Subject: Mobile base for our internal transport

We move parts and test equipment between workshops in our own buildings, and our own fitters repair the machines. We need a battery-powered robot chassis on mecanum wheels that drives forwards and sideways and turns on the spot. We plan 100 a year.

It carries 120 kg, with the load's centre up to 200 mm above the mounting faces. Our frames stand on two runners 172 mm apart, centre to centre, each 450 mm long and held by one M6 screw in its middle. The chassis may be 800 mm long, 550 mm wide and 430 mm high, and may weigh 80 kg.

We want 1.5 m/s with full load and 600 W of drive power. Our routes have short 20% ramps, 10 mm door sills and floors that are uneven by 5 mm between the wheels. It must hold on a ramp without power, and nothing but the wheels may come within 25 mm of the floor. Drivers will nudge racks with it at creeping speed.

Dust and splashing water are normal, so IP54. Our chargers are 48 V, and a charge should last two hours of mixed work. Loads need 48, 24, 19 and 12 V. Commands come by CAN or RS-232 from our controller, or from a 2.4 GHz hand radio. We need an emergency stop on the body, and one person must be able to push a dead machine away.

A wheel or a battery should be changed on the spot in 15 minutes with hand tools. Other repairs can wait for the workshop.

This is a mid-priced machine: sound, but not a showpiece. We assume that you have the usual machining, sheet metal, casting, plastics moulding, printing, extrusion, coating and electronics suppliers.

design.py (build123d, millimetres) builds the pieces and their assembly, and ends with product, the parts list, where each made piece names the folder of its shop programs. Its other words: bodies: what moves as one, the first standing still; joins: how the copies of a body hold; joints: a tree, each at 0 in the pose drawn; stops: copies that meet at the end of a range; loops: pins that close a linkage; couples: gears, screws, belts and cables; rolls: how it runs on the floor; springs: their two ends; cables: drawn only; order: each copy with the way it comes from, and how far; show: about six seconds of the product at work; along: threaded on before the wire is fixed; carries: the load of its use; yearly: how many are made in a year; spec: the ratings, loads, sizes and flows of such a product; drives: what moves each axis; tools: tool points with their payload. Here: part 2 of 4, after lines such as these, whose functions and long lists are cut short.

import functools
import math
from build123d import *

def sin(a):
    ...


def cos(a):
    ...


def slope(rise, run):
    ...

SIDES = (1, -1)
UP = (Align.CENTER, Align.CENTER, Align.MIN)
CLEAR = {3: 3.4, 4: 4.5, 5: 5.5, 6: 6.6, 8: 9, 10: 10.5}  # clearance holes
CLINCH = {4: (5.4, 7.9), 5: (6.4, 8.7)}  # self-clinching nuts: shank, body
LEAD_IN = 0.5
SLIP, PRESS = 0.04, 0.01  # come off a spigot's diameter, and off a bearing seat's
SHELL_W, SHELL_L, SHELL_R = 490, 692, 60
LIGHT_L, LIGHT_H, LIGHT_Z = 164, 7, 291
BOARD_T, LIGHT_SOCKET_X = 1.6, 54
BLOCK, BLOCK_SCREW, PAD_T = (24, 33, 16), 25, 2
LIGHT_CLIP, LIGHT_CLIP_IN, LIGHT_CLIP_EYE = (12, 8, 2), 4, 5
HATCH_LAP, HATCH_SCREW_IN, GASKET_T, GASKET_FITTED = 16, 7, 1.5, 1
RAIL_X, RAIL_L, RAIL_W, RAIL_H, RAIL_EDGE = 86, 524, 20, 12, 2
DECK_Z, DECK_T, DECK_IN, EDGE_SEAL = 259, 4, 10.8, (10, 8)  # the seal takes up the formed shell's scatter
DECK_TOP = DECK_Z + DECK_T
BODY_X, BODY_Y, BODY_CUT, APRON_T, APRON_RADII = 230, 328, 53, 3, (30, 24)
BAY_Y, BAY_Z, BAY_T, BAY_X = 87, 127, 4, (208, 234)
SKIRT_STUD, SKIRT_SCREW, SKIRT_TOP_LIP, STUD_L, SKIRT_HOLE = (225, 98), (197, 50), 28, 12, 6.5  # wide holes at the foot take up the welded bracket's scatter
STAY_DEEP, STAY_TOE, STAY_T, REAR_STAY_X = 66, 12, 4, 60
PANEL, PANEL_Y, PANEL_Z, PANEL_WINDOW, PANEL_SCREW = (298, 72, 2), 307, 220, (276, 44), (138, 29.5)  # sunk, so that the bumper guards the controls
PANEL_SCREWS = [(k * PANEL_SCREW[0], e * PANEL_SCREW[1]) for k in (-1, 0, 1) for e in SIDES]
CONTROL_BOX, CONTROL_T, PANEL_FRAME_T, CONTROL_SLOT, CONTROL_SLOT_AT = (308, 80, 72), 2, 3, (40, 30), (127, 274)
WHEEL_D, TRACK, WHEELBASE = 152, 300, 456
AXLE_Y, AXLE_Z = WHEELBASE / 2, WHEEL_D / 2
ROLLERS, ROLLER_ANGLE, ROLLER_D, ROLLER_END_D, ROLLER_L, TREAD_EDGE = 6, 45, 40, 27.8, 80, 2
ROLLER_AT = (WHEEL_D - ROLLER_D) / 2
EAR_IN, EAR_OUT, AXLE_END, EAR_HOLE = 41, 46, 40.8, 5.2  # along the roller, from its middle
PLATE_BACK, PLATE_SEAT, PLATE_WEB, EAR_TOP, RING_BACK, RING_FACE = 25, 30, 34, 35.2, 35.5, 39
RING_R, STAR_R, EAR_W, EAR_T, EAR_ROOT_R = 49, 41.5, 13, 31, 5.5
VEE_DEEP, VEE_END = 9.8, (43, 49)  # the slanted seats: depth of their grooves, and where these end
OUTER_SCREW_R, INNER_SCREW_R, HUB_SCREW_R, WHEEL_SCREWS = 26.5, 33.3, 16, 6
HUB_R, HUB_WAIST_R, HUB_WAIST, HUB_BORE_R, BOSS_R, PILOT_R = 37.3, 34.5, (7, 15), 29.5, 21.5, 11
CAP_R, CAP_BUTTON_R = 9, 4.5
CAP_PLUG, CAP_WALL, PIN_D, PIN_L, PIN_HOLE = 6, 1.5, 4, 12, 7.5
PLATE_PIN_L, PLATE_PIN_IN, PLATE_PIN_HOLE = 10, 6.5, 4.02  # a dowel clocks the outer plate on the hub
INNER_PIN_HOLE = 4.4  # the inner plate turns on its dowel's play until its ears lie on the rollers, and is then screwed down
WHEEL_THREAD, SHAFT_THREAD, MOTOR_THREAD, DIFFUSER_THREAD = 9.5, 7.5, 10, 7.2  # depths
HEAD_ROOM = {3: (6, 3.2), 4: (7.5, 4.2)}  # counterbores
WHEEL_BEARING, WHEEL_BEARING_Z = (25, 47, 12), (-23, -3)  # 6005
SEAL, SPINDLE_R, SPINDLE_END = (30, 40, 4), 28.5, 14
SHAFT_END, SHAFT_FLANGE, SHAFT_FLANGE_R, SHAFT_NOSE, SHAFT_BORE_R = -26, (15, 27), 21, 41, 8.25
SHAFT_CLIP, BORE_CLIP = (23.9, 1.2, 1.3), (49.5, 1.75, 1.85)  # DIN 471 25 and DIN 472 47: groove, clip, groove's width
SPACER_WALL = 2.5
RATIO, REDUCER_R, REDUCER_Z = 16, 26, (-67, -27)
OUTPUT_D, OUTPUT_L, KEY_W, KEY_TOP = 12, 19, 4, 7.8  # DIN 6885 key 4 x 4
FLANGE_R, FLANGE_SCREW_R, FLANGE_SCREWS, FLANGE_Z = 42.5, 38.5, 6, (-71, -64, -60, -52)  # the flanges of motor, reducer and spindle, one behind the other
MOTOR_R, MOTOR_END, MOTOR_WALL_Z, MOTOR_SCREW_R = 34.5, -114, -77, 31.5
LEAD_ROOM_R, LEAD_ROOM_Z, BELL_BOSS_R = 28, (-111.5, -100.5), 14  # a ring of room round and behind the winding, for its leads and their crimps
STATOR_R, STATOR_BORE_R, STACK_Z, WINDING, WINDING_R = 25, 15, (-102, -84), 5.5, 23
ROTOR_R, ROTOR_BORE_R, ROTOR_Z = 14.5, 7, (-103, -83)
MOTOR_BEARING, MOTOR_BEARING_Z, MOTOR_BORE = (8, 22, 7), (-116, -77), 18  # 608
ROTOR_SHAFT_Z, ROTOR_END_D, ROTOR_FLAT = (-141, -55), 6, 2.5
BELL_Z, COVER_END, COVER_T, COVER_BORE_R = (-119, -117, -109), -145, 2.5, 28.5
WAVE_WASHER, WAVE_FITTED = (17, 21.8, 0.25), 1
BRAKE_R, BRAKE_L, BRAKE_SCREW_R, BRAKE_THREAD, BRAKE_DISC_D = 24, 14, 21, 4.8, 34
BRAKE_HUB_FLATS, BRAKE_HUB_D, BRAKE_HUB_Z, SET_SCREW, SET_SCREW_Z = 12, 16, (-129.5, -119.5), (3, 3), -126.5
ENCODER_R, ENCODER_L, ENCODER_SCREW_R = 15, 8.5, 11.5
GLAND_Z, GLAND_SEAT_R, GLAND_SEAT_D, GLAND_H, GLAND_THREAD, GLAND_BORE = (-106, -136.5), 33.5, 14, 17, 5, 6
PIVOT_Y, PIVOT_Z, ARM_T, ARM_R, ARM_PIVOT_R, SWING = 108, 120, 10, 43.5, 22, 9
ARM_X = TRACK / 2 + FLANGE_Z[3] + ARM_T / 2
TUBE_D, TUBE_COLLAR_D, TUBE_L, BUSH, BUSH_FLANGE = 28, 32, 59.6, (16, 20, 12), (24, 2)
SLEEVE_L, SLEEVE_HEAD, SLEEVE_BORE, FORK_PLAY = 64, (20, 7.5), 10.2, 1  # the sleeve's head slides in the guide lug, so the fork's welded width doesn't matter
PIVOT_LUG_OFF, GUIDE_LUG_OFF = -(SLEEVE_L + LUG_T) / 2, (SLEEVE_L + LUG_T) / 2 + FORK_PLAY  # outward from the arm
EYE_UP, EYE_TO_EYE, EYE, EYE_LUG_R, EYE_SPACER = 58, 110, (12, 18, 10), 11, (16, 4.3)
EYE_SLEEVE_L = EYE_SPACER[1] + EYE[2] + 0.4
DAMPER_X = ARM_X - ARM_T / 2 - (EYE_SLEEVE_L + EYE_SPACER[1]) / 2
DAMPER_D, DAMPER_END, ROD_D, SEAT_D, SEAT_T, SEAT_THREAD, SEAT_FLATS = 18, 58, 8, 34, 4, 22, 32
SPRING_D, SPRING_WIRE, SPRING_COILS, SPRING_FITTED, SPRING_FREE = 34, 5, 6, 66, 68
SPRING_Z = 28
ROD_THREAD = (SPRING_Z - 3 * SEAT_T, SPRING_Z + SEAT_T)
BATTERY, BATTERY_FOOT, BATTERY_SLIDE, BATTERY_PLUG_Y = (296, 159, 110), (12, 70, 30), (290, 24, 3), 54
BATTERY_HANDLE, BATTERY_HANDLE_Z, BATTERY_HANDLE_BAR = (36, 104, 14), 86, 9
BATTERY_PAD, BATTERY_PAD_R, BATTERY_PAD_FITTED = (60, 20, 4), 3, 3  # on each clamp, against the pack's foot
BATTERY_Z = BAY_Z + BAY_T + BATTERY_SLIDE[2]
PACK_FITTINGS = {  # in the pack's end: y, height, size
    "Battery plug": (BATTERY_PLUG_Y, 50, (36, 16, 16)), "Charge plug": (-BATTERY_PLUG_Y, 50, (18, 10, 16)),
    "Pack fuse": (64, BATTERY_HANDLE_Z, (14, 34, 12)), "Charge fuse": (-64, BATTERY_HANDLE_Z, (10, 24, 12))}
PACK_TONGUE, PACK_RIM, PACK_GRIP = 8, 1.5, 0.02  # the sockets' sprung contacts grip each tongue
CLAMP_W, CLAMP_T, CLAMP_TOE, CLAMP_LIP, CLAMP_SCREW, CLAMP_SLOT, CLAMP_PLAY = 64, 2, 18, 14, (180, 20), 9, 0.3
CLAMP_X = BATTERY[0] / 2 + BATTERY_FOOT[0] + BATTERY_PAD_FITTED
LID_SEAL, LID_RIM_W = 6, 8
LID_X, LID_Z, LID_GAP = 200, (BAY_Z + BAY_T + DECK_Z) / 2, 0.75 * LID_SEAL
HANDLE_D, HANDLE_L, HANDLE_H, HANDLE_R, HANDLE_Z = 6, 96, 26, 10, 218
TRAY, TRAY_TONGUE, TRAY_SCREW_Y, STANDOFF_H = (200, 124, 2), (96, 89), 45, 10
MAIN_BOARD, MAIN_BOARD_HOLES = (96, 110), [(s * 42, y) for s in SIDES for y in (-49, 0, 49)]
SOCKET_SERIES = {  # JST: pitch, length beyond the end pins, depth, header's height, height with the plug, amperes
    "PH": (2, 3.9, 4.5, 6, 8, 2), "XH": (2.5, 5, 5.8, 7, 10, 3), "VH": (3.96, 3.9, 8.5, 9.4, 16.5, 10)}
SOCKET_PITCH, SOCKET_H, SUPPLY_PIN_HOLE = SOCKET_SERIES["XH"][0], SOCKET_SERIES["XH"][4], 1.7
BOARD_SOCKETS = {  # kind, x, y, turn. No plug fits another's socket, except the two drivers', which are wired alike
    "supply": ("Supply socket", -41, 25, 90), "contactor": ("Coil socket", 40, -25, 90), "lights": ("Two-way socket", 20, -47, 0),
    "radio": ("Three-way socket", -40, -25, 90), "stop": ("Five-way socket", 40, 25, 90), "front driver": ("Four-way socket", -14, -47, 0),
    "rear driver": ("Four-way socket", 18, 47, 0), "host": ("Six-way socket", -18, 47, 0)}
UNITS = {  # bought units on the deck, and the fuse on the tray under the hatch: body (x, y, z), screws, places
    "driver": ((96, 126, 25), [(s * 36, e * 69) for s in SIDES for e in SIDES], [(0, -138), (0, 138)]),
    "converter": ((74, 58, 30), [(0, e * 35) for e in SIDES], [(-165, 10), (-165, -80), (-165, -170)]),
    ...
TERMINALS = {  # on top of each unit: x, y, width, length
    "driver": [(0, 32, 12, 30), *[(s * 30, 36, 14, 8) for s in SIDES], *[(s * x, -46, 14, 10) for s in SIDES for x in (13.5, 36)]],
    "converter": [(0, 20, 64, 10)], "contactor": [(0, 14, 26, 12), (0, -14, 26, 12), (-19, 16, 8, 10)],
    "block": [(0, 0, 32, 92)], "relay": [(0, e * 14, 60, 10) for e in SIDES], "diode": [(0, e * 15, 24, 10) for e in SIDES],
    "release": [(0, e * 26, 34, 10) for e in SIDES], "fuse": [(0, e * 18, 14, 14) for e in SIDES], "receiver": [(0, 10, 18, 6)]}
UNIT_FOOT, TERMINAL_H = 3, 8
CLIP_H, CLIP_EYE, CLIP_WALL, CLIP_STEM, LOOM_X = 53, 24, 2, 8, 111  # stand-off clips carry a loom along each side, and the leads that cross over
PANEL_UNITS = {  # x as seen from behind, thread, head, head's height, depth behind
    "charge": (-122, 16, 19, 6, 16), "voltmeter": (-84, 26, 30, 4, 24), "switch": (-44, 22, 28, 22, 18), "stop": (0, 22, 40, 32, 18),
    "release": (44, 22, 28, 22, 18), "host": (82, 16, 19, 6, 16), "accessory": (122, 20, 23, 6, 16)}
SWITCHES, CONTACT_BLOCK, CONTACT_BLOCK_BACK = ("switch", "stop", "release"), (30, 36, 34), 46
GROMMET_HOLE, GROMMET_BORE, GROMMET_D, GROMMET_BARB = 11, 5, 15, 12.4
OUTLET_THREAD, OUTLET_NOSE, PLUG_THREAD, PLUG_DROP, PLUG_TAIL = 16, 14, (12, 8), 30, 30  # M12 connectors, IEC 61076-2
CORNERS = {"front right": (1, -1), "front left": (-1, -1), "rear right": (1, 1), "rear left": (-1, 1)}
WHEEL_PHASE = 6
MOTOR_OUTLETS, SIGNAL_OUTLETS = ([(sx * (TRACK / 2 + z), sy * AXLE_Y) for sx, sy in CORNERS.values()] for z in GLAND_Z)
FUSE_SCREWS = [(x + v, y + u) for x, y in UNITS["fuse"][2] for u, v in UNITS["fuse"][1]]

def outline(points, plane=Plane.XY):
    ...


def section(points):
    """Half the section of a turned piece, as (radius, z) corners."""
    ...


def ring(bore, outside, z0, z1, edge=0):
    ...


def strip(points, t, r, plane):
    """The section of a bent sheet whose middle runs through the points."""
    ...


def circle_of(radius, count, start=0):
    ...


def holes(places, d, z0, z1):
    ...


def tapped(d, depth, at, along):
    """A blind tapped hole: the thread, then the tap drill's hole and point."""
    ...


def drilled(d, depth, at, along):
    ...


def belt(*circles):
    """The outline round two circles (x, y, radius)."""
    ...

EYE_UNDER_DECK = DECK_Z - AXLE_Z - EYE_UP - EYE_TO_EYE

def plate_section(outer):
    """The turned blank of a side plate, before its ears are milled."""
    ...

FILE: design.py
@functools.cache
def plate_star(hand):
    with BuildSketch() as s:
        Circle(STAR_R)
        with PolarLocations(0, ROLLERS):
            with Locations((ROLLER_AT / 2, hand * EAR_T)):
                SlotCenterToCenter(ROLLER_AT, EAR_W)
        fillet([v for v in s.vertices() if abs(math.hypot(v.X, v.Y) - STAR_R) < 0.01 and len([e for e in s.edges().filter_by(GeomType.LINE) if e.distance_to(v) < 0.01])], EAR_ROOT_R)
    return s.sketch


def seat_grooves(hand):
    """Tip (x, y, z) and opening way of the two 90 degree grooves whose flanks are an ear's seats."""
    back, front = PLATE_BACK + VEE_DEEP, EAR_TOP - VEE_DEEP
    return [((VEE_END[0], hand * (EAR_IN / sin(ROLLER_ANGLE) - back), back), -1), ((VEE_END[1], hand * (EAR_OUT / sin(ROLLER_ANGLE) - front), front), 1)]


def roller_place(hand, k):
    return Rot(0, 0, k * 360 / ROLLERS) * Pos(ROLLER_AT, 0, 0) * Rot(-hand * ROLLER_ANGLE, 0, 0)


@functools.cache
def side_plate(outer, hand):
    with BuildPart() as p:
        revolve(section(plate_section(outer)), Axis.Z)
        with BuildSketch(Plane.XY.offset(PLATE_BACK)):
            Circle(WHEEL_D / 2)
            add(plate_star(hand), mode=Mode.SUBTRACT)
        extrude(amount=RING_BACK - PLATE_BACK, mode=Mode.SUBTRACT)
        for tip, way in seat_grooves(hand):
            with BuildPart(mode=Mode.PRIVATE) as groove:
                with BuildSketch(Plane.XY.offset(way * (VEE_DEEP + 0.1))):
                    with Locations((1.5 * EAR_W, 0)):
                        SlotCenterToCenter(3 * EAR_W, 2 * (VEE_DEEP + 0.1))
                extrude(amount=-way * VEE_DEEP, taper=ROLLER_ANGLE)
            add([Rot(0, 0, k * 360 / ROLLERS) * Pos(*tip) * groove.part for k in range(ROLLERS)], mode=Mode.SUBTRACT)
        add([roller_place(hand, k) * holes([(0, 0)], EAR_HOLE, EAR_IN - 1, EAR_OUT + 1)[0] for k in range(ROLLERS)], mode=Mode.SUBTRACT)
        r, pin_hole = (OUTER_SCREW_R, PLATE_PIN_HOLE) if outer else (INNER_SCREW_R, INNER_PIN_HOLE)
        add(holes(circle_of(r, WHEEL_SCREWS), CLEAR[4], PLATE_SEAT, PLATE_WEB) + holes([(0, r)], pin_hole, PLATE_SEAT, PLATE_WEB), mode=Mode.SUBTRACT)
    return p.part


def make_outer_plate_right():
    return side_plate(True, 1)


def make_outer_plate_left():
    return side_plate(True, -1)


def make_inner_plate_right():
    return side_plate(False, 1)


def make_inner_plate_left():
    return side_plate(False, -1)


def wheel_hub_section():
    r, (waist, land) = HUB_R - SLIP / 2, HUB_WAIST
    return [(HUB_BORE_R, -PLATE_SEAT, 0.3), (r, -PLATE_SEAT, LEAD_IN), (r, -land), (HUB_WAIST_R, -waist), (HUB_WAIST_R, waist), (r, land),
            (r, PLATE_SEAT, LEAD_IN), (BOSS_R, PLATE_SEAT), (BOSS_R, RING_FACE, LEAD_IN), (PILOT_R, RING_FACE), (PILOT_R, SHAFT_FLANGE[1], LEAD_IN),
            (SHAFT_FLANGE_R + 0.5, SHAFT_FLANGE[1]), (SHAFT_FLANGE_R + 0.5, SHAFT_FLANGE[0], LEAD_IN), (HUB_BORE_R, SHAFT_FLANGE[0])]


def make_wheel_hub():
    with BuildPart() as p:
        revolve(section(wheel_hub_section()), Axis.Z)
        add([tapped(4, WHEEL_THREAD, (x, y, PLATE_SEAT), (0, 0, -1)) for x, y in circle_of(OUTER_SCREW_R, WHEEL_SCREWS)], mode=Mode.SUBTRACT)
        add([tapped(4, WHEEL_THREAD, (x, y, -PLATE_SEAT), (0, 0, 1)) for x, y in circle_of(INNER_SCREW_R, WHEEL_SCREWS)], mode=Mode.SUBTRACT)
        with Locations([(x, y, RING_FACE) for x, y in circle_of(HUB_SCREW_R, WHEEL_SCREWS, 30)]):
            CounterBoreHole(CLEAR[4] / 2, HEAD_ROOM[4][0] / 2, HEAD_ROOM[4][1], depth=RING_FACE - SHAFT_FLANGE[1])
        add(drilled(PIN_D + 0.1, PIN_HOLE, (HUB_SCREW_R, 0, SHAFT_FLANGE[1]), (0, 0, 1)), mode=Mode.SUBTRACT)
        add([drilled(PIN_D, PIN_HOLE, (0, s * r, s * PLATE_SEAT), (0, 0, -s)) for s, r in zip(SIDES, (OUTER_SCREW_R, INNER_SCREW_R))], mode=Mode.SUBTRACT)
    return p.part


def hub_cap_section():
    plug, bore = SHAFT_BORE_R + 0.02, SHAFT_BORE_R - CAP_WALL
    return [(0, -0.5), (bore, -0.5), (bore, -CAP_PLUG), (plug, -CAP_PLUG, LEAD_IN), (plug, 0), (CAP_R, 0), (CAP_R, 1.5, 0.7), (CAP_BUTTON_R, 1.5), (CAP_BUTTON_R, 3, 1), (0, 3)]


def make_hub_cap():
    with BuildPart() as p:
        revolve(section(hub_cap_section()), Axis.Z)
    return p.part


# Drives

BEARING_FRONT = WHEEL_BEARING_Z[1] + WHEEL_BEARING[2]


def wheel_shaft_section():
    journal, pilot, keyed = WHEEL_BEARING[0] / 2, PILOT_R - SLIP / 2, REDUCER_Z[1] + OUTPUT_L + 2
    return [(OUTPUT_D / 2, SHAFT_END, LEAD_IN), (journal, SHAFT_END, LEAD_IN), (journal, BEARING_FRONT), (SEAL[0] / 2, BEARING_FRONT, LEAD_IN),
            (SEAL[0] / 2, SHAFT_FLANGE[0]), (SHAFT_FLANGE_R, SHAFT_FLANGE[0], LEAD_IN), (SHAFT_FLANGE_R, SHAFT_FLANGE[1], LEAD_IN), (pilot, SHAFT_FLANGE[1]),
            (pilot, SHAFT_NOSE, 1), (SHAFT_BORE_R, SHAFT_NOSE, 0.3), (SHAFT_BORE_R, keyed), (OUTPUT_D / 2, keyed)]


def make_wheel_shaft():
    with BuildPart() as p:
        revolve(section(wheel_shaft_section()), Axis.Z)
        revolve(ring(SHAFT_CLIP[0], WHEEL_BEARING[1], WHEEL_BEARING_Z[0] - SHAFT_CLIP[2], WHEEL_BEARING_Z[0]), Axis.Z, mode=Mode.SUBTRACT)
        with Locations((0, 0, SHAFT_END)):
            Box(KEY_TOP, KEY_W, OUTPUT_L + 2, align=(Align.MIN, Align.CENTER, Align.MIN), mode=Mode.SUBTRACT)
        add([tapped(4, SHAFT_THREAD, (x, y, SHAFT_FLANGE[1]), (0, 0, -1)) for x, y in circle_of(HUB_SCREW_R, WHEEL_SCREWS, 30)], mode=Mode.SUBTRACT)
        add(drilled(PIN_D, PIN_HOLE, (HUB_SCREW_R, 0, SHAFT_FLANGE[1]), (0, 0, -1)), mode=Mode.SUBTRACT)
    return p.part


def spindle_housing_section():
    r, seat, (back, front) = SPINDLE_R - SLIP / 2, WHEEL_BEARING[1] / 2, FLANGE_Z[2:]
    return [(REDUCER_R, back, LEAD_IN), (FLANGE_R, back, LEAD_IN), (FLANGE_R, front, LEAD_IN), (r, front), (r, SPINDLE_END, 1), (SEAL[1] / 2, SPINDLE_END, LEAD_IN),
            (SEAL[1] / 2, BEARING_FRONT), (seat, BEARING_FRONT), (seat, REDUCER_Z[1] + 0.3, LEAD_IN), (REDUCER_R, REDUCER_Z[1] + 0.3)]


def make_spindle_housing():
    with BuildPart() as p:
        revolve(section(spindle_housing_section()), Axis.Z)
        revolve(ring(0, BORE_CLIP[0], WHEEL_BEARING_Z[0] - BORE_CLIP[2], WHEEL_BEARING_Z[0]), Axis.Z, mode=Mode.SUBTRACT)
        add(holes(circle_of(FLANGE_SCREW_R, FLANGE_SCREWS), CLEAR[4], *FLANGE_Z[2:]), mode=Mode.SUBTRACT)
    return p.part


SPACER_Z = (WHEEL_BEARING_Z[0] + WHEEL_BEARING[2], WHEEL_BEARING_Z[1])
INNER_SPACER = (WHEEL_BEARING[0] + 0.2, WHEEL_BEARING[0] + 2 * SPACER_WALL)
OUTER_SPACER = (WHEEL_BEARING[1] - 2 * SPACER_WALL, WHEEL_BEARING[1] - 0.2)


def make_inner_spacer():
    with BuildPart() as p:
        revolve(ring(*INNER_SPACER, *SPACER_Z), Axis.Z)
    return p.part


def make_outer_spacer():
    with BuildPart() as p:
        revolve(ring(*OUTER_SPACER, *SPACER_Z), Axis.Z)
    return p.part


def gland_port(z):
    """A spot face and an M10 x 1 hole on top of the motor."""
    shape = section([(0, STATOR_R - 2), (5, STATOR_R - 2), (5, GLAND_SEAT_R), (GLAND_SEAT_D / 2, GLAND_SEAT_R), (GLAND_SEAT_D / 2, FLANGE_R), (0, FLANGE_R)])
    return Plane((0, 0, z), z_dir=(0, 1, 0)) * Solid.revolve(shape, 360, Axis.Z)


def motor_housing_section():
    (back, front), seat, shoulder = FLANGE_Z[:2], (MOTOR_BEARING[1] - PRESS) / 2, MOTOR_WALL_Z + MOTOR_BEARING[2]
    return [(LEAD_ROOM_R, MOTOR_END, LEAD_IN), (MOTOR_R, MOTOR_END), (MOTOR_R, back), (FLANGE_R, back, LEAD_IN), (FLANGE_R, front, LEAD_IN), (REDUCER_R, front, LEAD_IN),
            (REDUCER_R, REDUCER_Z[0]), (MOTOR_BORE / 2, REDUCER_Z[0]), (MOTOR_BORE / 2, shoulder), (seat, shoulder), (seat, MOTOR_WALL_Z, LEAD_IN),
            (WINDING_R + 0.7, MOTOR_WALL_Z), (WINDING_R + 0.7, STACK_Z[1]), (STATOR_R, STACK_Z[1]), (STATOR_R, LEAD_ROOM_Z[1], LEAD_IN), (LEAD_ROOM_R, LEAD_ROOM_Z[1])]


def make_motor_housing():
    with BuildPart() as p:
        revolve(section(motor_housing_section()), Axis.Z)
        add(holes(circle_of(FLANGE_SCREW_R, FLANGE_SCREWS), CLEAR[4], *FLANGE_Z[:2]), mode=Mode.SUBTRACT)
        add([tapped(3, MOTOR_THREAD, (x, y, MOTOR_END), (0, 0, 1)) for x, y in circle_of(MOTOR_SCREW_R, 4, 45)], mode=Mode.SUBTRACT)
        add(gland_port(GLAND_Z[0]), mode=Mode.SUBTRACT)
    return p.part


def end_bell_section():
    """The rear bearing floats in it, against a wave washer."""
    (back, joint, front), seat, floor = BELL_Z, (MOTOR_BEARING[1] + PRESS) / 2, MOTOR_BEARING_Z[0] - WAVE_FITTED
    rear, spigot = COVER_BORE_R - SLIP / 2, LEAD_ROOM_R - SLIP / 2
    return [(MOTOR_BORE / 2, back), (rear, back, LEAD_IN), (rear, joint), (MOTOR_R, joint), (MOTOR_R, MOTOR_END), (spigot, MOTOR_END), (spigot, LEAD_ROOM_Z[0], LEAD_IN),
            (BELL_BOSS_R, LEAD_ROOM_Z[0]), (BELL_BOSS_R, front, LEAD_IN), (seat, front, LEAD_IN), (seat, floor), (MOTOR_BORE / 2, floor)]


def make_end_bell():
    with BuildPart() as p:
        revolve(section(end_bell_section()), Axis.Z)
        add(holes(circle_of(MOTOR_SCREW_R, 4, 45), CLEAR[3], BELL_Z[1], MOTOR_END), mode=Mode.SUBTRACT)
        add([tapped(3, BRAKE_THREAD, (x, y, BELL_Z[0]), (0, 0, 1)) for x, y in circle_of(BRAKE_SCREW_R, 3, 30)], mode=Mode.SUBTRACT)
    return p.part


def motor_cover_section():
    return [(0, COVER_END), (MOTOR_R, COVER_END, 0.3), (MOTOR_R, BELL_Z[1]), (COVER_BORE_R, BELL_Z[1], LEAD_IN), (COVER_BORE_R, COVER_END + COVER_T), (0, COVER_END + COVER_T)]


def make_motor_cover():
    with BuildPart() as p:
        revolve(section(motor_cover_section()), Axis.Z)
        add(holes(circle_of(MOTOR_SCREW_R, 4, 45), CLEAR[3], COVER_END, BELL_Z[1]), mode=Mode.SUBTRACT)
        add(gland_port(GLAND_Z[1]), mode=Mode.SUBTRACT)
    return p.part


ROTOR_FLATS = ((ROTOR_SHAFT_Z[0], BELL_Z[0]), (REDUCER_Z[0], ROTOR_SHAFT_Z[1]))


def rotor_shaft_section():
    end, journal, shoulder, seat = ROTOR_END_D / 2 - 0.01, MOTOR_BEARING[0] / 2, MOTOR_BEARING[0] / 2 + 1.5, ROTOR_BORE_R - SLIP / 2
    rear, front = MOTOR_BEARING_Z[0] + MOTOR_BEARING[2], MOTOR_BEARING_Z[1]
    return [(0, ROTOR_SHAFT_Z[0]), (end, ROTOR_SHAFT_Z[0], 0.3), (end, BELL_Z[1]), (journal, BELL_Z[1], 0.3), (journal, rear), (shoulder, rear), (shoulder, ROTOR_Z[0] - 1),
            (seat, ROTOR_Z[0] - 1, LEAD_IN), (seat, ROTOR_Z[1]), (seat + 0.9, ROTOR_Z[1]), (seat + 0.9, front - 2), (shoulder, front - 2), (shoulder, front), (journal, front),
            (journal, REDUCER_Z[0] - 2, 0.3), (end, REDUCER_Z[0] - 2), (end, ROTOR_SHAFT_Z[1], 0.3), (0, ROTOR_SHAFT_Z[1])]


def make_rotor_shaft():
    with BuildPart() as p:
        revolve(section(rotor_shaft_section()), Axis.Z)
        for z0, z1 in ROTOR_FLATS:
            with Locations((ROTOR_FLAT, 0, z0)):
                Box(ROTOR_END_D, ROTOR_END_D, z1 - z0, align=(Align.MIN, Align.CENTER, Align.MIN), mode=Mode.SUBTRACT)
    return p.part


# Suspension

ARM_PIVOT = (AXLE_Y - PIVOT_Y, PIVOT_Z - AXLE_Z)


def make_arm_plate():
    """X runs toward the pivot, Y is up, the origin is the wheel's axis."""
    with BuildPart() as p:
        with BuildSketch():
            add(belt((0, 0, ARM_R), (*ARM_PIVOT, ARM_PIVOT_R)))
            add(belt((0, EYE_UP / 4, SPINDLE_R), (0, EYE_UP, EYE_LUG_R)))
            for d, places in ((2 * SPINDLE_R, [(0, 0)]), (TUBE_D, [ARM_PIVOT]), (8, [(0, EYE_UP)]), (4, circle_of(FLANGE_SCREW_R, FLANGE_SCREWS))):
                with Locations(places):
                    Circle(d / 2, mode=Mode.SUBTRACT)
        extrude(amount=ARM_T / 2, both=True)
    return p.part


def pivot_tube_section():
    """Its collar stops on the arm plate, in whose bore it is welded."""
    end, spigot, collar = TUBE_L / 2, (TUBE_D - SLIP) / 2, TUBE_COLLAR_D / 2
    return [(BUSH[1] / 2, -end, LEAD_IN), (spigot, -end, LEAD_IN), (spigot, ARM_T / 2), (collar, ARM_T / 2), (collar, end, LEAD_IN), (BUSH[1] / 2, end, LEAD_IN)]


def make_pivot_tube():
    with BuildPart() as p:
        revolve(section(pivot_tube_section()), Axis.Z)
    return p.part


def pivot_sleeve_section():
    """The arm turns on it, between its head and the pivot lug."""
    end, r, bore, head = SLEEVE_L / 2, BUSH[0] / 2 - 0.03, SLEEVE_BORE / 2, (SLEEVE_HEAD[0] - SLIP) / 2
    return [(bore, -end), (r, -end, LEAD_IN), (r, end), (head, end, 0.3), (head, end + SLEEVE_HEAD[1], LEAD_IN), (bore, end + SLEEVE_HEAD[1])]


def make_pivot_sleeve():
    with BuildPart() as p:
        revolve(section(pivot_sleeve_section()), Axis.Z)
    return p.part


def eye_sleeve_section():
    r, (d, t) = EYE[0] / 2 - 0.03, EYE_SPACER
    return [(8.2 / 2, 0), (d / 2 - 0.1, 0), (d / 2 - 0.1, t), (r, t), (r, EYE_SLEEVE_L, 0.3), (8.2 / 2, EYE_SLEEVE_L)]


def make_eye_sleeve():
    with BuildPart() as p:
        revolve(section(eye_sleeve_section()), Axis.Z)
    return p.part


def make_spring():
    with BuildPart() as p:
        revolve(ring(SPRING_D - 2 * SPRING_WIRE, SPRING_D, 0, SPRING_FITTED), Axis.Z)
    return p.part


def make_spring_seat():
    """Two screw onto the damper's rod end, M22 x 1: one sets the spring's preload, the other locks it."""
    with BuildPart() as p:
        with BuildSketch():
            RegularPolygon(SEAT_FLATS / 2, 6, major_radius=False)
            Circle(SEAT_THREAD / 2, mode=Mode.SUBTRACT)
        extrude(amount=-SEAT_T)
    return p.part


EYE_TO_PIVOT = (ARM_PIVOT[0], EYE_UP - ARM_PIVOT[1])
EYES_AT_BUMP = (EYE_TO_PIVOT[0] * (1 - cos(SWING)) + EYE_TO_PIVOT[1] * sin(SWING),
                EYE_TO_EYE - EYE_TO_PIVOT[0] * sin(SWING) + EYE_TO_PIVOT[1] * (1 - cos(SWING)))  # along, and up
STROKE, DAMPER_SWING = EYE_TO_EYE - math.hypot(*EYES_AT_BUMP), slope(*EYES_AT_BUMP)


def damper_eye(z):
    return Plane((0, 0, z), z_dir=(1, 0, 0)) * Solid.revolve(ring(EYE[0], EYE[1], -EYE[2] / 2, EYE[2] / 2), 360, Axis.Z)


def make_damper_body():
    """The damper's origin is its lower eye."""
    seat, r, lip = SPRING_Z + SPRING_FITTED, DAMPER_D / 2, SPRING_D / 2 - SPRING_WIRE - 0.3
    neck = EYE_TO_EYE - EYE[1] / 2 + 2
    with BuildPart() as p:
        revolve(section([(ROD_D / 2 + 0.03, DAMPER_END), (r, DAMPER_END, LEAD_IN), (r, seat - SEAT_T), (lip, seat - SEAT_T), (lip, seat), (SEAT_D / 2, seat), (SEAT_D / 2, seat + SEAT_T),
                         (4.5, seat + SEAT_T), (4.5, neck), (0, neck), (0, seat - 2), (r - 2, seat - 2), (r - 2, DAMPER_END + 8), (ROD_D / 2 + 0.03, DAMPER_END + 8)]), Axis.Z)
        add(damper_eye(EYE_TO_EYE))
    return p.part


def make_damper_rod():
    neck, piston = EYE[1] / 2 - 2, DAMPER_END + 8
    with BuildPart() as p:
        revolve(section([(0, neck), (4.5, neck), (4.5, ROD_THREAD[0]), (SEAT_THREAD / 2, ROD_THREAD[0]), (SEAT_THREAD / 2, ROD_THREAD[1]), (ROD_D / 2, ROD_THREAD[1]), (ROD_D / 2, piston),
                         (DAMPER_D / 2 - 2.03, piston), (DAMPER_D / 2 - 2.03, piston + 6), (0, piston + 6)]), Axis.Z)
        add(damper_eye(0))
    return p.part


def make_bump_stop():
    with BuildPart() as p:
        revolve(ring(ROD_D, DAMPER_D, ROD_THREAD[1], DAMPER_END - STROKE), Axis.Z)
    return p.part


def make_bush():
    with BuildPart() as p:
        revolve(ring(BUSH[0], BUSH[1], BUSH_FLANGE[1] - BUSH[2], 0), Axis.Z)
        revolve(ring(BUSH[0], BUSH_FLANGE[0], 0, BUSH_FLANGE[1]), Axis.Z)
    return p.part


# Battery, tray and panel

def make_battery_pad():
    with BuildPart() as p:
        with BuildSketch():
            RectangleRounded(*BATTERY_PAD[:2], BATTERY_PAD_R)
        extrude(amount=BATTERY_PAD[2])
    return p.part


def make_battery_slide():
    with BuildPart() as p:
        Box(*BATTERY_SLIDE, align=UP)
    return p.part


def make_battery_clamp():
    """Its pad presses the pack's foot endwise and its lip stands just clear above it, so the far clamp lets go when the near one is out."""
    t, floor = CLAMP_T, BAY_Z + BAY_T
    x, top, toe = CLAMP_X + t / 2, BATTERY_Z + BATTERY_FOOT[2] + CLAMP_PLAY + t / 2, LID_X - t / 2
    with BuildPart() as p:
        extrude(strip([(x - CLAMP_LIP, top), (x, top), (x, floor + t / 2), (toe, floor + t / 2), (toe, floor + CLAMP_TOE)], t, t, Plane.XZ), amount=CLAMP_W / 2, both=True)
        add(holes([(CLAMP_SCREW[0], e * CLAMP_SCREW[1]) for e in SIDES], CLINCH[5][0], floor, floor + t), mode=Mode.SUBTRACT)
    return p.part


def bay_mouth(inset):
    with BuildSketch() as s:
        Rectangle(2 * (BAY_Y - BAY_T - inset), 2 * (DECK_Z - LID_Z - inset))
        fillet(vertices().group_by(Axis.Y)[0], max(BAY_T - inset, 1))
    return s.sketch


def make_bay_lid():
    """Welded to a clamp's toe, it plugs that end of the bay."""
    with BuildPart() as p:
        extrude(bay_mouth(LID_GAP), amount=CLAMP_T)
    return p.part


def make_lid_rim():
    """Widens the lid's edge, so that the seal is bonded over its whole width."""
    with BuildPart() as p:
        extrude(bay_mouth(LID_GAP), amount=LID_SEAL - CLAMP_T)
        extrude(bay_mouth(LID_GAP + LID_RIM_W), amount=LID_SEAL - CLAMP_T, mode=Mode.SUBTRACT)
    return p.part


def make_lid_handle():
    with BuildPart() as p:
        with BuildLine(Plane.XZ):
            FilletPolyline((-HANDLE_L / 2, 0), (-HANDLE_L / 2, HANDLE_H), (HANDLE_L / 2, HANDLE_H), (HANDLE_L / 2, 0), radius=HANDLE_R)
        with BuildSketch():
            with Locations((-HANDLE_L / 2, 0)):
                Circle(HANDLE_D / 2)
        sweep()
    return p.part


def make_tray():
    with BuildPart() as p:
        with BuildSketch():
            Rectangle(*TRAY[:2])
            Rectangle(*TRAY_TONGUE, align=(Align.CENTER, Align.MIN))
            fillet(vertices(), 5)
            with GridLocations(2 * RAIL_X, 2 * TRAY_SCREW_Y, 2, 2):
                SlotOverall(CLEAR[3] + 2, CLEAR[3], mode=Mode.SUBTRACT)
            with Locations(FUSE_SCREWS):
                Circle(CLINCH[4][0] / 2, mode=Mode.SUBTRACT)
            with Locations(MAIN_BOARD_HOLES):
                Circle(4.2 / 2, mode=Mode.SUBTRACT)  # self-clinching standoffs
        extrude(amount=TRAY[2])
    return p.part


def make_main_board():
    with BuildPart() as p:
        with BuildSketch():
            Rectangle(*MAIN_BOARD)
            with Locations(MAIN_BOARD_HOLES):
                Circle(1.6, mode=Mode.SUBTRACT)
            with Locations(BOARD_SOCKETS["supply"][1:3]):
                with GridLocations(0, SOCKET_SERIES["VH"][0], 1, 2):
                    Circle(SUPPLY_PIN_HOLE / 2, mode=Mode.SUBTRACT)
        extrude(amount=BOARD_T)
    return p.part


def make_control_panel():
    with BuildPart() as p:
        with BuildSketch():
            RectangleRounded(*PANEL[:2], 5)
            with Locations(PANEL_SCREWS):
                Circle(CLEAR[4] / 2, mode=Mode.SUBTRACT)
            for x, thread, *_ in PANEL_UNITS.values():
                with Locations((x, 0)):
                    Circle((thread + 0.3) / 2, mode=Mode.SUBTRACT)
        extrude(amount=PANEL[2])
    return p.part


def make_panel_gasket():
    with BuildPart() as p:
        with BuildSketch():
            RectangleRounded(*PANEL[:2], 5)
            RectangleRounded(*PANEL_WINDOW, 6, mode=Mode.SUBTRACT)
            with Locations(PANEL_SCREWS):
                Circle(CLEAR[4] / 2, mode=Mode.SUBTRACT)
        extrude(amount=GASKET_T)
    return p.part


# Standard parts

SCREW_HEADS = {  # across, high, key
    "ISO4762": {4: (7, 4, 3), 3: (5.5, 3, 2.5), 8: (13, 8, 6), 10: (16, 10, 8)},
    "ISO7380": {3: (5.7, 1.65, 2), 4: (7.6, 2.2, 2.5), 5: (9.5, 2.75, 3), 6: (10.5, 3.3, 4)},
    "ISO10642": {3: (6.72, 1.86, 2), 6: (13.44, 3.72, 4)}}
LOCK_NUT = (10, 16, 8.4, 11.4)  # thread, across flats, hexagon, overall

SCREWS = {
    "Rail screw": ("ISO10642", 6, 25), "Hatch screw": ("ISO10642", 3, 12), "Shell screw": ("ISO7380", 4, 14), "Skirt screw": ("ISO7380", 5, 10),
    "Bumper screw": ("ISO7380", 6, 12), "Clamp screw": ("ISO7380", 5, 10), "Panel screw": ("ISO7380", 4, 10), "Deck screw": ("ISO7380", 4, 8),
    "Tray screw": ("ISO7380", 3, 6), "Fuse screw": ("ISO7380", 4, 8), "Board screw": ("ISO7380", 3, 8), "Light screw": ("ISO7380", 3, 8), "Plate screw": ("ISO7380", 4, 12),
    "Roller screw": ("ISO7380", 5, 12), "Hub screw": ("ISO4762", 4, 14), "Flange screw": ("ISO4762", 4, 30), "Lug screw": ("ISO7380", 6, 16), "Brake screw": ("ISO4762", 3, 18),
    "Encoder screw": ("ISO4762", 3, 8), "Cover screw": ("ISO4762", 3, 40), "Pivot bolt": ("ISO4762", 10, 90), "Eye screw": ("ISO4762", 8, 25)}


def make_screw(name):
    standard, d, long = SCREWS[name]
    across, high, key = SCREW_HEADS[standard][d]
    tip, r = [(0, -long), (d / 2, -long, d / 10)], across / 2
    with BuildPart() as p:
        if standard == "ISO10642":
            revolve(section(tip + [(d / 2, -high), (r, 0), (0, 0)]), Axis.Z)
        elif standard == "ISO4762":
            revolve(section(tip + [(d / 2, 0), (r, 0), (r, high, high / 10), (0, high)]), Axis.Z)
        else:
            with BuildSketch(Plane.XZ):
                with BuildLine():
                    Polyline((0.62 * key, high), (0, high), (0, -long), (0.4 * d, -long), (d / 2, d / 10 - long), (d / 2, 0), (r, 0), (r, 0.15 * high))
                    RadiusArc((r, 0.15 * high), (0.62 * key, high), -d)
                make_face()
            revolve(axis=Axis.Z)
        with BuildSketch(Plane.XY.offset(0 if standard == "ISO10642" else high)):
            RegularPolygon(key / 2, 6, major_radius=False)
        extrude(amount=-0.55 * high, mode=Mode.SUBTRACT)
    return p.part


def make_lock_nut():
    d, flats, hexagon, overall = LOCK_NUT
    with BuildPart() as p:
        with BuildSketch():
            RegularPolygon(flats / 2, 6, major_radius=False)
        extrude(amount=hexagon)
        revolve(section([(0, hexagon), (0.47 * flats, hexagon), (0.47 * flats, overall, 0.07 * flats), (0, overall)]), Axis.Z)
        add(holes([(0, 0)], d, 0, overall), mode=Mode.SUBTRACT)
    return p.part


def make_ring(bore, outside, high, edge=0):
    """Washers, pads, inserts, standoffs and bearing rings."""
    with BuildPart() as p:
        revolve(ring(bore, outside, min(high, 0), max(high, 0), edge), Axis.Z)
    return p.part


def make_circlip(bore, outside, high):
    with BuildPart() as p:
        revolve(ring(bore, outside, -high, 0), Axis.Z)
        Box(outside, 3, 2 * high, align=(Align.MIN, Align.CENTER, Align.CENTER), mode=Mode.SUBTRACT)
    return p.part


def make_bearing(size, inner):
    bore, outside, wide = size
    race = bore + 0.32 * (outside - bore)
    return make_ring(bore, race, wide, 0.3) if inner else make_ring(race + 0.6, outside, wide, 0.3)


def make_clinch_nut(d):
    shank, body = CLINCH[d]
    with BuildPart() as p:
        revolve(section([(d / 2, -0.9), (shank / 2, -0.9), (shank / 2, 0), (body / 2, 0), (body / 2, 2), (d / 2, 2)]), Axis.Z)
    return p.part


def make_stud():
    with BuildPart() as p:
        revolve(section([(0, 0), (5 / 2, 0), (5 / 2, STUD_L, LEAD_IN), (0, STUD_L)]), Axis.Z)
    return p.part


def make_pin(long):
    with BuildPart() as p:
        revolve(section([(0, 0), (PIN_D / 2, 0, PIN_D / 10), (PIN_D / 2, long, PIN_D / 10), (0, long)]), Axis.Z)
    return p.part


def make_set_screw():
    d, long = SET_SCREW
    with BuildPart() as p:
        revolve(section([(0, -long), (d / 2, -long, d / 6), (d / 2, 0), (0, 0)]), Axis.Z)
        with BuildSketch():
            RegularPolygon(d / 4, 6, major_radius=False)
        extrude(amount=-0.4 * long, mode=Mode.SUBTRACT)
    return p.part


def make_wave_washer():
    """Its waves stand 0.2 into the bearing's outer ring, which they press."""
    bore, outside, t = WAVE_WASHER
    crest = WAVE_FITTED + 0.2 - t / 2
    with BuildPart() as p:
        with BuildSketch(Plane.XZ):
            with BuildLine():
                ThreePointArc((-outside / 2 - 0.1, crest), (0, t / 2), (outside / 2 + 0.1, crest))
            trace(line_width=t)
        extrude(amount=outside, both=True)
        revolve(ring(bore, outside, -1, 2 * crest), Axis.Z, mode=Mode.INTERSECT)
    return p.part


def make_shaft_seal():
    bore, outside, wide = SEAL
    with BuildPart() as p:
        revolve(section([(bore / 2, 0.5), (bore / 2 + 1, 0.5), (bore / 2 + 1.5, wide - 1), (outside / 2 - 1.5, wide - 1), (outside / 2 - 1.5, 0), (outside / 2, 0),
                         (outside / 2, wide), (bore / 2 + 0.5, wide), (bore / 2, 2)]), Axis.Z)
    return p.part


def make_gland():
    with BuildPart() as p:
        for z, high in ((0, 3), (6, 6)):
            with BuildSketch(Plane.XY.offset(z)):
                RegularPolygon(6, 6, major_radius=False)
            extrude(amount=high)
        revolve(section([(0, -GLAND_THREAD), (5, -GLAND_THREAD), (5, 12), (5.8, 12), (5.8, GLAND_H, 2), (0, GLAND_H)]), Axis.Z)
        add(holes([(0, 0)], GLAND_BORE, -GLAND_THREAD, GLAND_H), mode=Mode.SUBTRACT)
    return p.part


def make_grommet():
    bore, hole, lip = GROMMET_BORE / 2, GROMMET_HOLE / 2, GROMMET_D / 2
    with BuildPart() as p:
        revolve(section([(bore, -3), (hole - 0.5, -3), (GROMMET_BARB / 2, 0), (hole, 0), (hole, DECK_T), (lip, DECK_T), (lip, DECK_T + 2, 1), (bore, DECK_T + 2)]), Axis.Z)
    return p.part


def make_slot_trim():
    long, wide = CONTROL_SLOT
    with BuildPart() as p:
        with BuildSketch(Plane.XY.offset(-1)):
            SlotOverall(long + 6, wide + 6)
            SlotOverall(long - 2, wide - 2, mode=Mode.SUBTRACT)
        extrude(amount=DECK_T + 2)
        with BuildSketch():
            SlotOverall(long + 8, wide + 8)
            SlotOverall(long, wide, mode=Mode.SUBTRACT)
        extrude(amount=DECK_T, mode=Mode.SUBTRACT)
    return p.part


def make_edge_seal():
    """Sponge strip round the deck's edge, at its free size; the shell squeezes it by 25%, or by 37% where its wall is thickest."""
    with BuildPart() as p:
        with BuildSketch():
            for inset, mode in ((DECK_IN - EDGE_SEAL[0], Mode.ADD), (DECK_IN, Mode.SUBTRACT)):
                RectangleRounded(SHELL_W - 2 * inset, SHELL_L - 2 * inset, SHELL_R - inset, mode=mode)
        extrude(amount=EDGE_SEAL[1] / 2, both=True)
    return p.part


def make_lid_seal():
    """Sponge strip round a bay lid's rim, at its free size; the bay squeezes it by 25%."""
    with BuildPart() as p:
        extrude(bay_mouth(LID_GAP - LID_SEAL), amount=LID_SEAL)
        extrude(bay_mouth(LID_GAP), amount=LID_SEAL, mode=Mode.SUBTRACT)
    return p.part


def make_cable_clip():
    """Screws into the frame; a loom runs through its eye, along Y."""
    with BuildPart() as p:
        revolve(section([(0, -DECK_T), (4 / 2, -DECK_T, 0.4), (4 / 2, 0), (CLIP_STEM / 2, 0), (CLIP_STEM / 2, CLIP_H - CLIP_EYE / 2 - 0.5), (0, CLIP_H - CLIP_EYE / 2 - 0.5)]), Axis.Z)
        with BuildSketch(Plane.XZ):
            with Locations((0, CLIP_H)):
                Circle(CLIP_EYE / 2 + CLIP_WALL)
                Circle(CLIP_EYE / 2, mode=Mode.SUBTRACT)
        extrude(amount=CLIP_STEM / 2 + 1, both=True)
    return p.part


def make_light_clip():
    """Stuck on a shell block; the lights' wires run through its eye, along X."""
    high = LIGHT_Z - DECK_TOP - PAD_T - BLOCK[2]
    with BuildPart() as p:
        Box(*LIGHT_CLIP, align=UP)
        with BuildSketch(Plane.YZ):
            with Locations((0, high / 2 + 2.5)):
                SlotOverall(high + 3, LIGHT_CLIP_EYE + 2, rotation=90)
            with Locations((0, high)):
                Circle(LIGHT_CLIP_EYE / 2, mode=Mode.SUBTRACT)
        extrude(amount=2, both=True)
    return p.part


# Bought units

def d_bore(z0, z1, play=0.02):
    with BuildPart() as p:
        add(holes([(0, 0)], ROTOR_END_D - 0.02 + play, z0, z1))
        split(bisect_by=Plane.YZ.offset(ROTOR_FLAT + play / 2), keep=Keep.BOTTOM)
    return p.part


def make_reducer_case():
    """Its flange is clamped between motor and spindle by the flange screws, from outside."""
    (back, front), r, (z0, z1) = REDUCER_Z, REDUCER_R - SLIP / 2, FLANGE_Z[1:3]
    with BuildPart() as p:
        revolve(section([(8.1, back), (r, back, LEAD_IN), (r, z0), (FLANGE_R, z0, LEAD_IN), (FLANGE_R, z1, LEAD_IN), (r, z1), (r, front, LEAD_IN),
                         (OUTPUT_D / 2 + 0.05, front), (OUTPUT_D / 2 + 0.05, front - 3), (r - 3.5, front - 3), (r - 3.5, back + 12), (8.1, back + 12)]), Axis.Z)
        add(holes(circle_of(FLANGE_SCREW_R, FLANGE_SCREWS), CLEAR[4], z0, z1), mode=Mode.SUBTRACT)
    return p.part


def make_reducer_output():
    (back, front), r = REDUCER_Z, OUTPUT_D / 2 - 0.01
    with BuildPart() as p:
        revolve(section([(0, back + 13), (REDUCER_R - 4, back + 13), (REDUCER_R - 4, front - 3.1), (r, front - 3.1), (r, front + OUTPUT_L, LEAD_IN), (0, front + OUTPUT_L)]), Axis.Z)
        with BuildSketch(Plane.YZ):
            with Locations((0, front + OUTPUT_L / 2 + 0.5)):
                SlotOverall(OUTPUT_L - 3, KEY_W - 0.02, rotation=90)
        extrude(amount=KEY_TOP - 0.3)
    return p.part


def make_reducer_input():
    with BuildPart() as p:
        revolve(ring(0, 16, REDUCER_Z[0] + 0.5, REDUCER_Z[0] + 12.5), Axis.Z)
        add(d_bore(REDUCER_Z[0], REDUCER_Z[0] + 13), mode=Mode.SUBTRACT)
    return p.part


def make_stator():
    (z0, z1), r = STACK_Z, STATOR_R - SLIP / 2
    with BuildPart() as p:
        revolve(ring(2 * STATOR_BORE_R, 2 * r, z0, z1), Axis.Z)
        revolve(ring(2 * STATOR_BORE_R + 2, 2 * WINDING_R, z0 - WINDING, z1 + WINDING, 1.5), Axis.Z)
    return p.part


def make_rotor():
    with BuildPart() as p:
        revolve(ring(2 * ROTOR_BORE_R, 2 * ROTOR_R, *ROTOR_Z), Axis.Z)
    return p.part


BRAKE_BACK = BELL_Z[0] - BRAKE_L
ENCODER_BACK = BRAKE_BACK - ENCODER_L


def make_brake_case():
    face, bore, room, floor = BELL_Z[0], BRAKE_HUB_D / 2 + 0.5, BRAKE_DISC_D / 2 + 0.5, BRAKE_HUB_Z[0] - 1
    with BuildPart() as p:
        revolve(section([(4, BRAKE_BACK), (BRAKE_R, BRAKE_BACK), (BRAKE_R, face), (bore, face), (bore, face - 1.5), (room, face - 1.5), (room, face - 5),
                         (bore, face - 5), (bore, floor), (4, floor)]), Axis.Z)
        add(holes(circle_of(BRAKE_SCREW_R, 3, 30), CLEAR[3], BRAKE_BACK, face), mode=Mode.SUBTRACT)
        add(holes(circle_of(ENCODER_SCREW_R, 2), 3, BRAKE_BACK, BRAKE_BACK + 6), mode=Mode.SUBTRACT)
    return p.part


def make_brake_disc():
    """Floats on the square of the hub."""
    with BuildPart() as p:
        with BuildSketch(Plane.XY.offset(BELL_Z[0] - 4.8)):
            Circle(BRAKE_DISC_D / 2)
            Rectangle(BRAKE_HUB_FLATS + 0.06, BRAKE_HUB_FLATS + 0.06, mode=Mode.SUBTRACT)
        extrude(amount=3.1)
    return p.part


def make_brake_hub():
    """Steel, keyed by the shaft's flat and held by a set screw on it."""
    with BuildPart() as p:
        with BuildSketch(Plane.XY.offset(BRAKE_HUB_Z[0])):
            Rectangle(BRAKE_HUB_FLATS, BRAKE_HUB_FLATS)
        extrude(amount=BRAKE_HUB_Z[1] - BRAKE_HUB_Z[0])
        revolve(ring(0, BRAKE_HUB_D, *BRAKE_HUB_Z), Axis.Z, mode=Mode.INTERSECT)
        add(d_bore(*BRAKE_HUB_Z), mode=Mode.SUBTRACT)
        with BuildSketch(Plane.YZ):
            with Locations((0, SET_SCREW_Z)):
                Circle(SET_SCREW[0] / 2)
        extrude(amount=BRAKE_HUB_FLATS, mode=Mode.SUBTRACT)
    return p.part


def make_encoder_case():
    with BuildPart() as p:
        revolve(section([(3.5, BRAKE_BACK), (ENCODER_R, BRAKE_BACK), (ENCODER_R, ENCODER_BACK), (3.5, ENCODER_BACK), (3.5, ENCODER_BACK + 2), (7.7, ENCODER_BACK + 2),
                         (7.7, BRAKE_BACK - 2), (3.5, BRAKE_BACK - 2)]), Axis.Z)
        add(holes(circle_of(ENCODER_SCREW_R, 2), CLEAR[3], ENCODER_BACK, BRAKE_BACK), mode=Mode.SUBTRACT)
        add(holes(circle_of(ENCODER_SCREW_R, 2), HEAD_ROOM[3][0], ENCODER_BACK, ENCODER_BACK + 4.5), mode=Mode.SUBTRACT)
    return p.part


def make_encoder_disc():
    """Slides onto the shaft's flat, and is bonded there with a retaining compound of low strength."""
    with BuildPart() as p:
        revolve(ring(0, 15, ENCODER_BACK + 2.2, BRAKE_BACK - 2.2), Axis.Z)
        add(d_bore(ENCODER_BACK, BRAKE_BACK, play=SLIP), mode=Mode.SUBTRACT)
    return p.part


def pack_place(name):
    y, z, _ = PACK_FITTINGS[name]
    return Plane((BATTERY[0] / 2, y, z), x_dir=(0, 1, 0), z_dir=(1, 0, 0)).location


def make_pack_fitting(name, grip=0):
    """A plug, or a fuse under its sealing cap; one cut corner keys its tongue."""
    w, h, long = PACK_FITTINGS[name][2]
    x, y = w / 2 - PACK_RIM - grip, h / 2 - PACK_RIM - grip
    with BuildPart() as p:
        with BuildSketch():
            RectangleRounded(w, h, PACK_RIM)
        extrude(amount=long)
        extrude(outline([(-x, -y), (x, -y), (x, y, 2), (-x, y)]), amount=-PACK_TONGUE)
    return p.part


def make_battery():
    """With a foot for the clamp and a handle at each end."""
    (reach, span, high), bar = BATTERY_HANDLE, BATTERY_HANDLE_BAR
    with BuildPart() as p:
        Box(*BATTERY, align=UP)
        fillet(edges().filter_by(Axis.Z), 6)
        fillet(edges().group_by(Axis.Z)[-1], 3)
        Box(BATTERY[0] + 2 * BATTERY_FOOT[0], *BATTERY_FOOT[1:], align=UP)
        with BuildSketch(Plane.XY.offset(BATTERY_HANDLE_Z)):
            RectangleRounded(BATTERY[0] + 2 * reach, span, bar + 4)
            RectangleRounded(BATTERY[0] + 2 * (reach - bar), span - 2 * bar, 4, mode=Mode.SUBTRACT)
        extrude(amount=high / 2, both=True)
        add([pack_place(name) * make_pack_fitting(name, PACK_GRIP) for name in PACK_FITTINGS], mode=Mode.SUBTRACT)
    return p.part


def make_unit(kind):
    """A cased unit with a screw foot at each end and its terminals on top."""
    (w, long, h), screws, _ = UNITS[kind]
    with BuildPart() as p:
        with BuildSketch():
            RectangleRounded(w, long + 24, 3)
            with Locations(screws):
                Circle(CLEAR[4] / 2, mode=Mode.SUBTRACT)
        extrude(amount=UNIT_FOOT)
        with BuildSketch():
            RectangleRounded(w, long, 3)
        extrude(amount=h)
        if kind in ("driver", "converter"):
            with BuildSketch(Plane.XY.offset(h)):
                with Locations((0, -long / 9)), GridLocations(8, 0, int(w / 8) - 1, 1):
                    Rectangle(4, long / 3)
            extrude(amount=-5, mode=Mode.SUBTRACT)
        for x, y, *size in TERMINALS[kind]:
            with Locations((x, y, h)):
                Box(*size, TERMINAL_H, align=UP)
    return p.part


def make_panel_unit(kind):
    _, thread, head, high, deep = PANEL_UNITS[kind]
    r = head / 2
    front = {"stop": [(14, 0), (14, 8), (10, 9), (10, high - 12), (r, high - 12), (r, high - 4), (r - 7, high), (0, high)],
             **dict.fromkeys(("switch", "release"), [(r, 0), (r, 9, 1), (0, 9)]), "voltmeter": [(r, 0), (r, high, 1), (r - 3, high), (r - 3, high - 1), (0, high - 1)]}.get(
        kind, [(r, 0), (r, 2), (thread / 2, 2), (thread / 2, high), (thread / 2 - 1.5, high), (thread / 2 - 1.5, -4), (0, -4)])
    with BuildPart() as p:
        revolve(section([(0, -deep), (thread / 2, -deep, 1), (thread / 2, 0), *front]), Axis.Z)
        if kind in ("switch", "release"):
            with BuildSketch():
                SlotOverall(head - 4, 7, rotation=90)
            extrude(amount=high)
    return p.part


def make_contact_block():
    """Its collar clamps on the tail of a 22 mm operator; its screw terminals are in its top and sides."""
    _, thread, *_, deep = PANEL_UNITS["stop"]
    with BuildPart() as p:
        with BuildSketch(Plane.XY.offset(-CONTACT_BLOCK_BACK)):
            RectangleRounded(*CONTACT_BLOCK[:2], 2)
        extrude(amount=CONTACT_BLOCK[2])
        add(holes([(0, 0)], thread, -deep, 0), mode=Mode.SUBTRACT)
    return p.part


def make_panel_nut(thread):
    with BuildPart() as p:
        with BuildSketch():
            RegularPolygon(thread / 2 + 1.5, 6, major_radius=False, rotation=30)
            Circle(thread / 2, mode=Mode.SUBTRACT)
        extrude(amount=-3)
    return p.part


def make_outlet():
    """An M12 socket that hangs under the deck; its flange holds an O-ring."""
    (d, deep), r = PLUG_THREAD, OUTLET_THREAD / 2
    with BuildPart() as p:
        revolve(section([(0, DECK_T + 5), (r, DECK_T + 5, LEAD_IN), (r, 0), (r - 0.5, 0), (r - 0.5, -OUTLET_NOSE), (d / 2, -OUTLET_NOSE),
                         (d / 2, deep + 1 - OUTLET_NOSE), (0, deep + 1 - OUTLET_NOSE)]), Axis.Z)
        with BuildSketch():
            RegularPolygon(r + 2, 6, major_radius=False, rotation=30)
        extrude(amount=-4)
    return p.part


def make_plug():
    """An angled M12 plug with its coupling screw; its tail points along Y."""
    d, deep = PLUG_THREAD
    with BuildPart() as p:
        revolve(section([(0, deep - OUTLET_NOSE), (d / 2, deep - OUTLET_NOSE, LEAD_IN), (d / 2, -OUTLET_NOSE), (7.5, -OUTLET_NOSE), (7.5, -OUTLET_NOSE - 9, LEAD_IN),
                         (6.5, -OUTLET_NOSE - 9), (6.5, -PLUG_DROP - 6.5, 2), (0, -PLUG_DROP - 6.5)]), Axis.Z)
        with BuildSketch(Plane((0, 0, -PLUG_DROP), z_dir=(0, 1, 0))):
            Circle(5.5)
        extrude(amount=PLUG_TAIL, taper=3)
    return p.part


def make_socket(series, ways):
    """A JST header with its keyed plug."""
    pitch, ends, deep, header, high, _ = SOCKET_SERIES[series]
    long = pitch * (ways - 1) + ends
    with BuildPart() as p:
        Box(long, deep, header, align=UP)
        Box(long - 1.8, deep - 1.8, high, align=UP)
    return p.part


# Where the copies stand

FLIP = Rot(180, 0, 0)
HALVES = [Rot(0, 0, 0), Rot(0, 0, 180)]
HANDS = [-sx * sy for sx, sy in CORNERS.values()]  # like wheels on each diagonal, so that it drives sideways
DRIVES = [Plane((sx * TRACK / 2, sy * AXLE_Y, AXLE_Z), x_dir=(0, sx, 0), z_dir=(sx, 0, 0)).location for sx, sy in CORNERS.values()]
WHEELS = [at * Rot(0, 0, WHEEL_PHASE) for at in DRIVES]
ROLLER_PLACES = [at * roller_place(hand, k) for at, hand in zip(WHEELS, HANDS) for k in range(ROLLERS)]
ROLLER_ENDS = [at * end for at in ROLLER_PLACES for end in (Pos(), FLIP)]
PIVOTS = [Plane((sx * ARM_X, sy * PIVOT_Y, PIVOT_Z), x_dir=(0, sy, 0), z_dir=(sy, 0, 0)).location for sx, sy in CORNERS.values()]
BOLTS = [Plane((sx * ARM_X, sy * PIVOT_Y, PIVOT_Z), x_dir=(0, sx, 0), z_dir=(sx, 0, 0)).location for sx, sy in CORNERS.values()]
ARMS = [Plane((sx * ARM_X, sy * AXLE_Y, AXLE_Z), x_dir=(0, -sy, 0), z_dir=(-sy, 0, 0)).location for sx, sy in CORNERS.values()]
DAMPERS = [Pos(sx * DAMPER_X, sy * AXLE_Y, AXLE_Z + EYE_UP) for sx, sy in CORNERS.values()]
EYE_OFF = ARM_X - ARM_T / 2 - DAMPER_X
EYES = [Plane((sx * (DAMPER_X + EYE_OFF), sy * AXLE_Y, AXLE_Z + EYE_UP + up), z_dir=(-sx, 0, 0)).location for sx, sy in CORNERS.values() for up in (0, EYE_TO_EYE)]
DAMPER_LUGS = [Pos(sx * (DAMPER_X + EYE_OFF), sy * AXLE_Y, DECK_Z - EYE_UNDER_DECK) * Rot(0, 0, 90 - 90 * sx) for sx, sy in CORNERS.values()]
PIVOT_LUGS, GUIDE_LUGS = ([Pos(sx * off, 0, 0) * at for at, (sx, _) in zip(PIVOTS, CORNERS.values())] for off in (PIVOT_LUG_OFF, GUIDE_LUG_OFF))
STAYS = [Plane((s * RAIL_X, APRON_T - BODY_Y, DECK_Z), x_dir=(0, 1, 0), z_dir=(1, 0, 0)).location for s in SIDES]
REAR_STAYS = [Plane((s * REAR_STAY_X, BODY_Y - APRON_T, DECK_Z - CONTROL_BOX[1]), x_dir=(0, -1, 0), z_dir=(-1, 0, 0)).location for s in SIDES]
MOTOR_PLUGS, SIGNAL_PLUGS = ([Pos(x, y, DECK_Z) * Rot(0, 0, 180 * (y > 0)) for x, y in places] for places in (MOTOR_OUTLETS, SIGNAL_OUTLETS))
BATTERY_SLIDES = [half * at for at in (Pos(0, BATTERY_PLUG_Y, BAY_Z + BAY_T), Pos(0, BAY_Y - BAY_T, BATTERY_Z + BATTERY[2] / 2) * Rot(90, 0, 0)) for half in HALVES]
BATTERY_PADS = [half * Plane((CLAMP_X, 0, BATTERY_Z + BATTERY_FOOT[2] / 2), x_dir=(0, 1, 0), z_dir=(-1, 0, 0)).location for half in HALVES]
